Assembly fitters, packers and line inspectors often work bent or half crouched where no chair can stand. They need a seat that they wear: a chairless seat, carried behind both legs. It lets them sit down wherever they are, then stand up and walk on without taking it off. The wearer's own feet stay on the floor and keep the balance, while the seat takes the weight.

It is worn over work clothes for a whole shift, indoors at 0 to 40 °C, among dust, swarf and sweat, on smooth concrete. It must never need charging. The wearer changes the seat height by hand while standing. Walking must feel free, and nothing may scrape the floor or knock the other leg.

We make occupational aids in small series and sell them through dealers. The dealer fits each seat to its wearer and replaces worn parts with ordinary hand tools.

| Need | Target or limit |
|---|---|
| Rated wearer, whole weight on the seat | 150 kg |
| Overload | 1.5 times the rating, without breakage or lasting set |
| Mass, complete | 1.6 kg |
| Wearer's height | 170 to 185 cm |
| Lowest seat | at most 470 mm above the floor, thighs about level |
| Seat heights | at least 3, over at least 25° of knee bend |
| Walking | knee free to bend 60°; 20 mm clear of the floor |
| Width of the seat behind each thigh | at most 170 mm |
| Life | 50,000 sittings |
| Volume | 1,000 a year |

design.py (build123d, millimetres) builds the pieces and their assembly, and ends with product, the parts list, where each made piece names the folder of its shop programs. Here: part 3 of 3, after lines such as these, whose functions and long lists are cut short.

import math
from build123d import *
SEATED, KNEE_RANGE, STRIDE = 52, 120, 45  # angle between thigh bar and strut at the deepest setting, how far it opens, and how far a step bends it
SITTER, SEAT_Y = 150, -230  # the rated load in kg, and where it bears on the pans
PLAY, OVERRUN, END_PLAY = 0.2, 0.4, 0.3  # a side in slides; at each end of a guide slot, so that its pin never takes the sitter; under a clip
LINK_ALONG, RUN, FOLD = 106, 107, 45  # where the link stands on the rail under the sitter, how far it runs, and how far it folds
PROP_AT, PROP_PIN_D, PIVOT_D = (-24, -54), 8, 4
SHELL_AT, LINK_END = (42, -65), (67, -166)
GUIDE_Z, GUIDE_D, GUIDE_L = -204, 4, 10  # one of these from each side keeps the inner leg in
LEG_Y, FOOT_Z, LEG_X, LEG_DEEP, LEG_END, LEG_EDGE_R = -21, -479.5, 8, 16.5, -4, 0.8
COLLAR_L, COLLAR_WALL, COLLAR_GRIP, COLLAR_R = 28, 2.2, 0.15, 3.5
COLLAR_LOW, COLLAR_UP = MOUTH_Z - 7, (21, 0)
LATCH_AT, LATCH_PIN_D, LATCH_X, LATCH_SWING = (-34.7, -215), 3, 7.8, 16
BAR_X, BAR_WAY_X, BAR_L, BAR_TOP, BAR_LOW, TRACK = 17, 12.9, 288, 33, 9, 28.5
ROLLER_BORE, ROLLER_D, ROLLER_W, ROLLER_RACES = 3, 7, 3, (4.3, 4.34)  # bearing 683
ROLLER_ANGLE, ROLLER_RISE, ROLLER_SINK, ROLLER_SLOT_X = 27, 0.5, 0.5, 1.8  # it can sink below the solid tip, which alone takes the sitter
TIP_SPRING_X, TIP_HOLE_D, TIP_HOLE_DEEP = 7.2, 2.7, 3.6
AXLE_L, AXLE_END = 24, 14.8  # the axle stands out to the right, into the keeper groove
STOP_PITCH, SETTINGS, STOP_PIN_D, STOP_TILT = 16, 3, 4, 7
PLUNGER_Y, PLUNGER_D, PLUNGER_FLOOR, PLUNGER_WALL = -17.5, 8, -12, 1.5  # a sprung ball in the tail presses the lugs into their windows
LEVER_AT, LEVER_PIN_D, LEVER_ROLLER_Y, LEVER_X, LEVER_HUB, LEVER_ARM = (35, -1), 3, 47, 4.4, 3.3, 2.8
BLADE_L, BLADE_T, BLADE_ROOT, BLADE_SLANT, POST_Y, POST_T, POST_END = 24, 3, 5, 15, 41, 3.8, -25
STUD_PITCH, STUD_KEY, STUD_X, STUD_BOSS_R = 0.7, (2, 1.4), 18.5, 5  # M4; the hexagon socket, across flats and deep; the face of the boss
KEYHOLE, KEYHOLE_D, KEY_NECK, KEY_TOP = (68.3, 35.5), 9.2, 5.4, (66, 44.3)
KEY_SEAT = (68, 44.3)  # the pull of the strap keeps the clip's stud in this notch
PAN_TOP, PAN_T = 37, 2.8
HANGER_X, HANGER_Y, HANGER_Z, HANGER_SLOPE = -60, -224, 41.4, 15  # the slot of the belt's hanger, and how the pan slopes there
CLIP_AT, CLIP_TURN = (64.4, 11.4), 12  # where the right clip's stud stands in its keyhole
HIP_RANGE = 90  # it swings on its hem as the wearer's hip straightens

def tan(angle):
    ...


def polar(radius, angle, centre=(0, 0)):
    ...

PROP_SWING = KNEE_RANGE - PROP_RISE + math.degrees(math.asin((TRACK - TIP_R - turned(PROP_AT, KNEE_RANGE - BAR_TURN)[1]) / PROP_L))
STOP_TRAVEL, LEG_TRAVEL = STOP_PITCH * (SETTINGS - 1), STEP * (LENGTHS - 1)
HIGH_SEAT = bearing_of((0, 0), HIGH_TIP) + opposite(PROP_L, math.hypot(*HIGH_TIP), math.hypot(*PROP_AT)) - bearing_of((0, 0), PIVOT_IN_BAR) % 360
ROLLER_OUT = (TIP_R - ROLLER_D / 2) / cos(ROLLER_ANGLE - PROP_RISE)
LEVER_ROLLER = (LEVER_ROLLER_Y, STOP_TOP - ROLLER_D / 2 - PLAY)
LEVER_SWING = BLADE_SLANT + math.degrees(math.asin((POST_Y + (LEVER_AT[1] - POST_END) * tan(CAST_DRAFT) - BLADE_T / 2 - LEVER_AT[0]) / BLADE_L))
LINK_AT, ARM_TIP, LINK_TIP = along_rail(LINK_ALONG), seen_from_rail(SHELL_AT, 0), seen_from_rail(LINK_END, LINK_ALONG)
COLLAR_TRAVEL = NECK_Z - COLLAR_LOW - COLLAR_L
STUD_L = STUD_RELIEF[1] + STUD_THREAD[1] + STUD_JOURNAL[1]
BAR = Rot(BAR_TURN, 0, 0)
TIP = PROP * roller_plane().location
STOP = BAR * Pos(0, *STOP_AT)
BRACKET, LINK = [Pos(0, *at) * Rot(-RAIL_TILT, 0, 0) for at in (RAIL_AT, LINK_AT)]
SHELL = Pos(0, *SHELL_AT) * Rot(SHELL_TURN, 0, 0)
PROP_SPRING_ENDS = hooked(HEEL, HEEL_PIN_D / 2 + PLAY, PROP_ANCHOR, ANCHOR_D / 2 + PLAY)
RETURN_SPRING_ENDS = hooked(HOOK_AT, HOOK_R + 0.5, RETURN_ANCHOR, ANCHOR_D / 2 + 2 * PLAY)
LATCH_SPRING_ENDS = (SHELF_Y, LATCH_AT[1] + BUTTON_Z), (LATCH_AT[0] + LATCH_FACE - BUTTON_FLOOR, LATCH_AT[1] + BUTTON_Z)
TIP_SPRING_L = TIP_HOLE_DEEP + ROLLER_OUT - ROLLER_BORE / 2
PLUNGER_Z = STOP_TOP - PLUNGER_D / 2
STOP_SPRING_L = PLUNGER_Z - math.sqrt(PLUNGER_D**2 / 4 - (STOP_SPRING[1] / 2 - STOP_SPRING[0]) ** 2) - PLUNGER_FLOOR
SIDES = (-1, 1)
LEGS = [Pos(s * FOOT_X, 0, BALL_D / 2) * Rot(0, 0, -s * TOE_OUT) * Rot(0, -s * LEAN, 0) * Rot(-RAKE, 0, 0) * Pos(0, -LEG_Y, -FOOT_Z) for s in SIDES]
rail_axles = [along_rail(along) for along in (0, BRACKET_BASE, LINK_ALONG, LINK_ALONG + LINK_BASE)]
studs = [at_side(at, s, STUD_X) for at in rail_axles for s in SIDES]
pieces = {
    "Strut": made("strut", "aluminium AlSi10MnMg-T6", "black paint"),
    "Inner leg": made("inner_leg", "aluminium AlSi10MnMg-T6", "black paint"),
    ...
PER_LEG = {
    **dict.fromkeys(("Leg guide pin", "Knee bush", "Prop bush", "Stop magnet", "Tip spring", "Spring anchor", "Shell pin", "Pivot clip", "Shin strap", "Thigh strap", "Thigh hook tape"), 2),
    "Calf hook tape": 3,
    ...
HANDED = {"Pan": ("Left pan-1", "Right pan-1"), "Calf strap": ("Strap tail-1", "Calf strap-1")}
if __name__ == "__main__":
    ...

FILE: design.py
    def leg_unit(right):
        """Bodies, joints, loads and order of assembly of one leg."""
        leg, hand = LEGS[right], ("left", "right")[right]

        def one(name, k=0):
            return HANDED[name][right] if name in HANDED else f"{name}-{PER_LEG.get(name, 1) * right + k + 1}"

        def every(*names):
            return [one(name, k) for name in names for k in range(PER_LEG.get(name, 1))]

        def of(name):
            return name if name == "feet" else f"{hand} {name}"

        def at(point, frame=Pos(), x=0):
            return [round(v, 3) for v in (leg * frame * Pos(x, *point)).position]

        def way(x, y, z, frame=Pos()):
            return [round(v, 6) for v in (leg * frame * Pos(x, y, z)).position - (leg * frame).position]

        def joint(name, kind, on, moves, point, axis, **more):
            return {"name": of(name), "type": kind, "on": of(on), "moves": of(moves), "at": point, "axis": axis, **more}

        def stop(name, value, *pair):
            return {"joint": of(name), "at": value, "between": list(pair)}

        def spring(copy, start_on, start, end_on, end):
            return {"copy": copy, "from": [of(start_on), start], "to": [of(end_on), end]}

        def put(copies, direction=None, travel=45, **more):
            return {"put": copies if isinstance(copies, list) else [copies], **({"from": direction, "travel": travel} if direction else {}), **more}

        def group(name, *steps):
            return {"group": of(name), "steps": list(steps)}

        def ready(name):
            return "@" + of(name)

        cross, back_across, up, down, ahead, behind = way(1, 0, 0), way(-1, 0, 0), way(0, 0, 1), way(0, 0, -1), way(0, 1, 0), way(0, -1, 0)
        outward, over, under, down_rail = (back_across, cross), way(0, 0, 1, BAR), way(0, 0, -1, BAR), way(0, 0, -1, BRACKET)
        tip_roller, lever_roller, plunger = at((0, ROLLER_OUT), TIP), at(LEVER_ROLLER, STOP), at((PLUNGER_Y, PLUNGER_Z), STOP)
        inserts, rail_studs, rail_races, rail_tyres = every("Insert"), every("Roller stud"), every("Roller inner ring")[2:], every("Roller outer ring")[2:]
        rail_places = [at(axle, x=s * (STUD_X - STUD_L + ROLLER_W / 2)) for axle in rail_axles for s in SIDES]
        carriers = 4 * ["slider"] + 4 * ["link"]
        leg_straps, rods, collar_up = every("Calf strap", "Shin strap"), every("Hem rod"), COLLAR_UP[right]
        belt_ends = every("Belt buckle socket", "Belt buckle plug")
        seat, foot = at((SEAT_Y, PAN_TOP), BAR), at((LEG_Y, FOOT_Z))
        load_line = (Vector(foot) - Vector(seat)).normalized()
        opened = {of("knee"): 60}
        return {
            "bodies": {
                of("strut"): every("Strut", "Leg guide pin", "Latch spring", "Knee bush", "Prop bush", "Spring anchor", "Prop spring", "Return spring"),
                of("collar"): every("Collar"),
                of("latch"): every("Latch", "Latch pin", "Button"),
                of("thigh"): [*every("Thigh bar", "Knee pin", "Knee clip", "Pan", "Seat screw", "Bar magnet", "Thigh strap", "Thigh hook tape", "Thigh buckle socket", "Thigh buckle plug"), rods[3]],
                of("belt"): [*every("Hanger strap", "Hanger hook tape", "Waist strap", "Belt hook tape"), *belt_ends],
                of("prop"): every("Prop", "Prop pin", "Prop clip", "Heel pin", "Tip spring"),
                of("roller axle"): [one("Roller axle"), one("Roller inner ring")],
                of("tip roller"): [one("Roller outer ring")],
                of("stop"): every("Stop body", "Stop pin", "Stop magnet", "Stop spring", "Lever pin"),
                of("plunger"): every("Stop ball"),
                of("lever"): [one("Lever"), one("Lever axle"), one("Roller inner ring", 1)],
                of("lever roller"): [one("Roller outer ring", 1)],
                of("slider"): [one("Upper bracket"), *inserts[:4], *rail_studs[:4], *rail_races[:4]],
                of("link"): [one("Lower link"), *inserts[4:], *rail_studs[4:], *rail_races[4:]],
                of("shell"): [*every("Calf shell", "Shell pin", "Pivot clip", "Calf buckle socket", "Calf buckle plug", "Calf hook tape", "Tail clip"), *leg_straps, *rods[:3]],
                **{of(f"rail roller {k + 1}"): [copy] for k, copy in enumerate(rail_tyres)},
            },
            "joins": [
                [one("Foot"), one("Inner leg"), "glue"],
                *[[copy, one("Strut"), "press"] for copy in every("Knee bush", "Prop bush", "Spring anchor", "Leg guide pin")],
                *[[copy, one("Latch"), "press"] for copy in every("Button", "Latch pin")],
                *[[copy, one("Thigh bar"), "glue"] for copy in every("Bar magnet")],
                [one("Heel pin"), one("Prop"), "press"],
                *[[ring, axle, "press"] for ring, axle in zip(every("Roller inner ring"), every("Roller axle", "Lever axle"))],
                *[[ring, stud, "glue"] for ring, stud in zip(rail_races, rail_studs)],  # the same compound locks the thread of the stud
                *[[insert, one(arm), "press"] for insert, arm in zip(inserts, 4 * ["Upper bracket"] + 4 * ["Lower link"])],  # pressed in hot, so that the nylon flows round the knurl
                *[[copy, one("Stop body"), "glue"] for copy in every("Stop magnet")],
                # A strap is sewn to itself round a bar, or round a rod behind a slot; its other end goes through a buckle or clip, or over the belt, and folds back
                *[[copy, one("Pan"), "tie"] for copy in every("Thigh strap", "Hanger strap")],
                *[[copy, one("Calf shell"), "tie"] for copy in leg_straps],
                *[[rod, copy, "sew"] for rod, copy in zip(rods, leg_straps + every("Hanger strap"))],
                *[[tape, copy, "sew"] for tape, copy in zip(every("Calf hook tape", "Thigh hook tape", "Hanger hook tape", "Belt hook tape"), leg_straps + every("Thigh strap", "Hanger strap", "Waist strap"))],
                *[[copy, end, "tie"] for copy, end in zip(leg_straps + every("Thigh strap"), every("Tail clip", "Calf buckle socket", "Calf buckle plug", "Thigh buckle socket", "Thigh buckle plug"))],
                *[[one("Waist strap"), copy, "tie"] for copy in (one("Hanger strap"), *belt_ends)],
            ],
            "joints": [
                joint("telescope", "slide", "feet", "strut", at((LEG_Y, GUIDE_Z)), up, range=[-LEG_TRAVEL, 0], after={of("latch"): LATCH_SWING}, holds_by=[one("Latch"), one("Inner leg")]),
                joint("latch", "hinge", "strut", "latch", at(LATCH_AT), cross, range=[0, LATCH_SWING]),
                joint("collar", "slide", "strut", "collar", at((LEG_Y, COLLAR_LOW + COLLAR_L)), up, range=[-collar_up, COLLAR_TRAVEL - collar_up], holds_by=[one("Collar"), one("Strut")]),
                joint("knee", "hinge", "strut", "thigh", at((0, 0)), back_across, range=[0, KNEE_RANGE], holds_by="load"),  # the wearer moves it; 0 is the deepest of the three seats
                joint("hip", "hinge", "thigh", "belt", at((HANGER_Y, HANGER_Z), BAR, -SIDES[right] * HANGER_X), cross, range=[0, HIP_RANGE], after=opened, flexes=one("Hanger strap"), holds_by="load"),  # the wearer's waist carries the belt
                joint("prop", "hinge", "strut", "prop", at(PROP_AT), back_across, range=[0, PROP_SWING]),
                joint("tip", "slide", "prop", "roller axle", tip_roller, way(0, 0, 1, TIP), range=[-ROLLER_SINK, ROLLER_RISE], after=opened),
                joint("tip roller", "hinge", "roller axle", "tip roller", tip_roller, cross),
                joint("stop", "turn-slide", "thigh", "stop", at((0, 0), STOP), way(0, 1, 0, BAR), about=back_across, range={"slide": [0, STOP_TRAVEL], "turn": [0, STOP_TILT]}, after={**opened, of("lever"): LEVER_SWING}, holds_by=[one("Stop body"), one("Thigh bar")]),  # by its lugs, which spring and magnets keep in their windows
                joint("plunger", "slide", "stop", "plunger", plunger, over, range=[PLUNGER_Y * tan(STOP_TILT), 0]),
                joint("lever", "hinge", "stop", "lever", at(LEVER_AT, STOP), cross, range=[0, LEVER_SWING], after=opened, holds_by="hand"),
                joint("lever roller", "hinge", "lever", "lever roller", lever_roller, cross),
                # The link runs down the rail on its upper rollers, and then folds about them; shell and bracket follow it
                joint("run", "slide", "strut", "rail roller 5", at(LINK_AT), down_rail, range=[0, RUN], holds_by="load"),
                joint("fold", "hinge", "rail roller 5", "link", rail_places[4], back_across, range=[0, FOLD], after={of("run"): RUN}, holds_by="load"),
                joint("link", "hinge", "link", "shell", at(LINK_END), cross),
                joint("shell", "hinge", "shell", "slider", at(SHELL_AT), cross),
                *[joint(f"rail roller {k + 1}", "hinge", carriers[k], f"rail roller {k + 1}", rail_places[k], cross) for k in range(len(studs)) if k != 4],
            ],
            "loops": [
                {"type": "slot", "between": [of("strut"), of("slider")], "at": at(axle), "axis": cross, "along": down_rail} for axle in rail_axles[:2]
            ],
            "followers": [
                {"joint": of("prop"), "between": [one("Prop"), one("Thigh bar")], "toward": 1},  # in walking only the roller touches the track, and the solid tip just under the sitter
                {"joint": of("tip"), "between": [one("Roller outer ring"), one("Thigh bar")], "toward": 1},
                {"joint": of("stop.turn"), "between": [one("Roller outer ring", 1), one("Thigh bar")], "toward": -1},
                {"joint": of("plunger"), "between": [one("Stop ball"), one("Thigh bar")], "toward": 1},
            ],
            "stops": [
                *[stop("telescope", end, one("Leg guide pin"), one("Inner leg")) for end in (-LEG_TRAVEL, 0)],
                stop("latch", LATCH_SWING, one("Latch"), one("Strut")),
                *[stop("collar", end, one("Collar"), one("Strut")) for end in (-collar_up, COLLAR_TRAVEL - collar_up)],
                stop("knee", 0, one("Prop"), one("Stop body")),
                stop("knee", KNEE_RANGE, one("Thigh bar"), one("Strut")),
                *[stop("tip", end, one("Roller axle"), one("Prop")) for end in (-ROLLER_SINK, ROLLER_RISE)],
                stop("stop.slide", 0, one("Stop body"), one("Thigh bar")),
                stop("stop.slide", STOP_TRAVEL, one("Stop pin"), one("Thigh bar")),
                stop("stop.turn", STOP_TILT, one("Stop body"), one("Thigh bar")),
                stop("lever", LEVER_SWING, one("Lever"), one("Stop body")),
                stop("run", 0, rail_tyres[0], one("Strut")),
                stop("run", RUN, rail_tyres[6], one("Strut")),
                stop("fold", FOLD, one("Upper bracket"), one("Lower link")),
            ],
            "springs": [
                spring(one("Return spring"), "slider", at(RETURN_SPRING_ENDS[0]), "strut", at(RETURN_SPRING_ENDS[1])),
                spring(one("Prop spring"), "prop", at(PROP_SPRING_ENDS[0]), "strut", at(PROP_SPRING_ENDS[1])),
                spring(one("Latch spring"), "strut", at(LATCH_SPRING_ENDS[0]), "latch", at(LATCH_SPRING_ENDS[1])),
                spring(one("Stop spring"), "stop", at((PLUNGER_Y, PLUNGER_FLOOR), STOP), "plunger", at((PLUNGER_Y, PLUNGER_FLOOR + STOP_SPRING_L), STOP)),
                *[spring(one("Tip spring", k), "prop", at((0, -TIP_HOLE_DEEP), TIP, s * TIP_SPRING_X), "roller axle", at((0, TIP_SPRING_L - TIP_HOLE_DEEP), TIP, s * TIP_SPRING_X)) for k, s in enumerate(SIDES)],
            ],
            "order": [
                group("prop unit",
                      put(one("Prop")),
                      put(one("Prop spring"), down),
                      put(one("Heel pin"), cross),
                      put(every("Tip spring"), way(0, 0, 1, TIP)),
                      put([one("Roller inner ring"), one("Roller outer ring")], way(0, 0, 1, TIP)),
                      put(one("Roller axle"), cross)),
                group("lever unit",
                      put(one("Lever")),
                      put([one("Roller inner ring", 1), one("Roller outer ring", 1)], over),
                      put(one("Lever axle"), cross)),
                group("stop unit",
                      put(one("Stop body")),
                      put(every("Stop magnet"), over),
                      put(one("Stop spring"), over),
                      put(one("Stop ball"), over),
                      put(ready("lever unit"), over, turn={"at": at(LEVER_AT, STOP), "axis": cross, "angle": BLADE_SLANT}),
                      put(one("Lever pin"), cross)),
                group("thigh unit",
                      put(one("Thigh bar")),
                      put(every("Bar magnet"), over),
                      put(ready("stop unit"), under),
                      put(one("Stop pin"), cross),
                      put(one("Pan"), over),
                      put(every("Seat screw"), over),
                      put(ready("prop unit"), path=[way(BAR_WAY_X - AXLE_END - PLAY, 0, 0), way(0, 0, -45, BAR)])),  # up beside the left wall, and across into the keeper groove
                group("latch unit",
                      put(one("Latch")),
                      put(one("Button"), behind)),
                *[group(f"{name} unit", put(one(arm)), *[put(inserts[first + k:first + 4:2], outward[k], 10) for k in (0, 1)]) for name, arm, first in (("slider", "Upper bracket", 0), ("link", "Lower link", 4))],
                group("leg",
                      put(one("Strut")),
                      *[put([one("Knee bush", k), one("Prop bush", k)], outward[k]) for k in (0, 1)],
                      put(one("Collar"), down, 60),
                      put(one("Inner leg"), down, 210),
                      *[put(one("Leg guide pin", k), outward[k]) for k in (0, 1)],
                      put(one("Foot"), down),
                      put(one("Latch spring"), behind),
                      put(ready("latch unit"), behind, turn={"at": at(LATCH_AT), "axis": cross, "angle": LATCH_SWING}),
                      put(one("Latch pin"), cross),
                      put(ready("thigh unit"), over, 70),
                      put(every("Knee pin", "Prop pin"), back_across, 50),
                      put(every("Knee clip", "Prop clip"), up, 12),
                      put(every("Spring anchor"), cross),
                      put(one("Return spring"), ahead),
                      *[put([rail_races[k], rail_tyres[k]], outward[k % 2], 10) for k in range(len(studs))],
                      put(ready("slider unit"), ahead),
                      put(ready("link unit"), ahead),
                      *[put(rail_studs[k::2], outward[k], 20) for k in (0, 1)],
                      put(one("Calf shell"), ahead),
                      put(every("Shell pin"), back_across, 30),
                      put(every("Pivot clip"), way(0, -1, 1), 8),
                      put(every("Calf buckle socket", "Calf buckle plug"), ahead),
                      put(every("Thigh buckle socket", "Thigh buckle plug"), over),
                      put(one("Tail clip"), path=[way(0, KEY_TOP[0] - KEY_SEAT[0], 0, SHELL), way(0, KEYHOLE[0] - KEY_TOP[0], KEYHOLE[1] - KEY_TOP[1], SHELL), way(*polar(-20, CLIP_TURN), 0, SHELL)]),
                      *[put(rod, outward[side], 15) for rod, side in zip(rods, (right, 0, 1))],
                      put(rods[3], under, 15),
                      put(every("Calf hook tape"), ahead),
                      put(every("Thigh hook tape"), over),
                      *[put(copy, in_place="threaded") for copy in leg_straps + every("Thigh strap", "Hanger strap")],
                      put(every("Hanger hook tape"), way(0, 1, 0, BAR)),
                      put([*belt_ends, one("Belt hook tape")], over),
                      put(one("Waist strap"), in_place="threaded")),
                put(ready("leg"), [1, 0, 0] if right else None, 300),  # the two legs are paired; only the buckles of the belt join them, on the wearer
            ],
            "tools": [{"on": one("Pan"), "at": seat, "payload_kg": SITTER / 2}],
            "carries": [{"on": [one("Pan")], "newtons": round(9.81 * SITTER / 2 / -load_line.Z), "way": [round(v, 4) for v in load_line]}],  # a ball takes no moment, so the load runs straight from pan to foot
        }

    left, right = leg_unit(0), leg_unit(1)

    def both(**moves):
        return {f"{hand} {name}": value for hand in ("left", "right") for name, value in moves.items()}

    # The seat is passive: it has no supply, drives, boards or cables. The wearer moves it, and springs return it.
    product = {
        "name": "Chairless wearable seat",
        "yearly": 1000,
        "pieces": pieces,
        "bodies": {"feet": ["Inner leg-1", "Foot-1", "Inner leg-2", "Foot-2"], **left["bodies"], **right["bodies"]},
        **{key: left[key] + right[key] for key in left if key != "bodies"},
        "stands": False,
        "mounted": ["Foot-1", "Foot-2"],
        "show": [
            {"move": both(knee=75, run=RUN, hip=55), "seconds": 1.2},
            {"move": both(knee=KNEE_RANGE, fold=FOLD, hip=HIP_RANGE), "seconds": 0.7},
            {"move": {"left knee": KNEE_RANGE - STRIDE}, "seconds": 0.4},
            {"move": {"left knee": KNEE_RANGE, "right knee": KNEE_RANGE - STRIDE}, "seconds": 0.5},
            {"move": both(knee=KNEE_RANGE, lever=LEVER_SWING), "seconds": 0.5},
            {"move": both(**{"stop.slide": STOP_TRAVEL}), "seconds": 0.6},
            {"move": both(lever=0), "seconds": 0.3},
            {"move": both(knee=85, fold=0, hip=65), "seconds": 0.7},
            {"move": both(knee=HIGH_SEAT, run=0, hip=HIGH_SEAT), "seconds": 1.2},
        ],
        "spec": {"grams": 1600},
    }
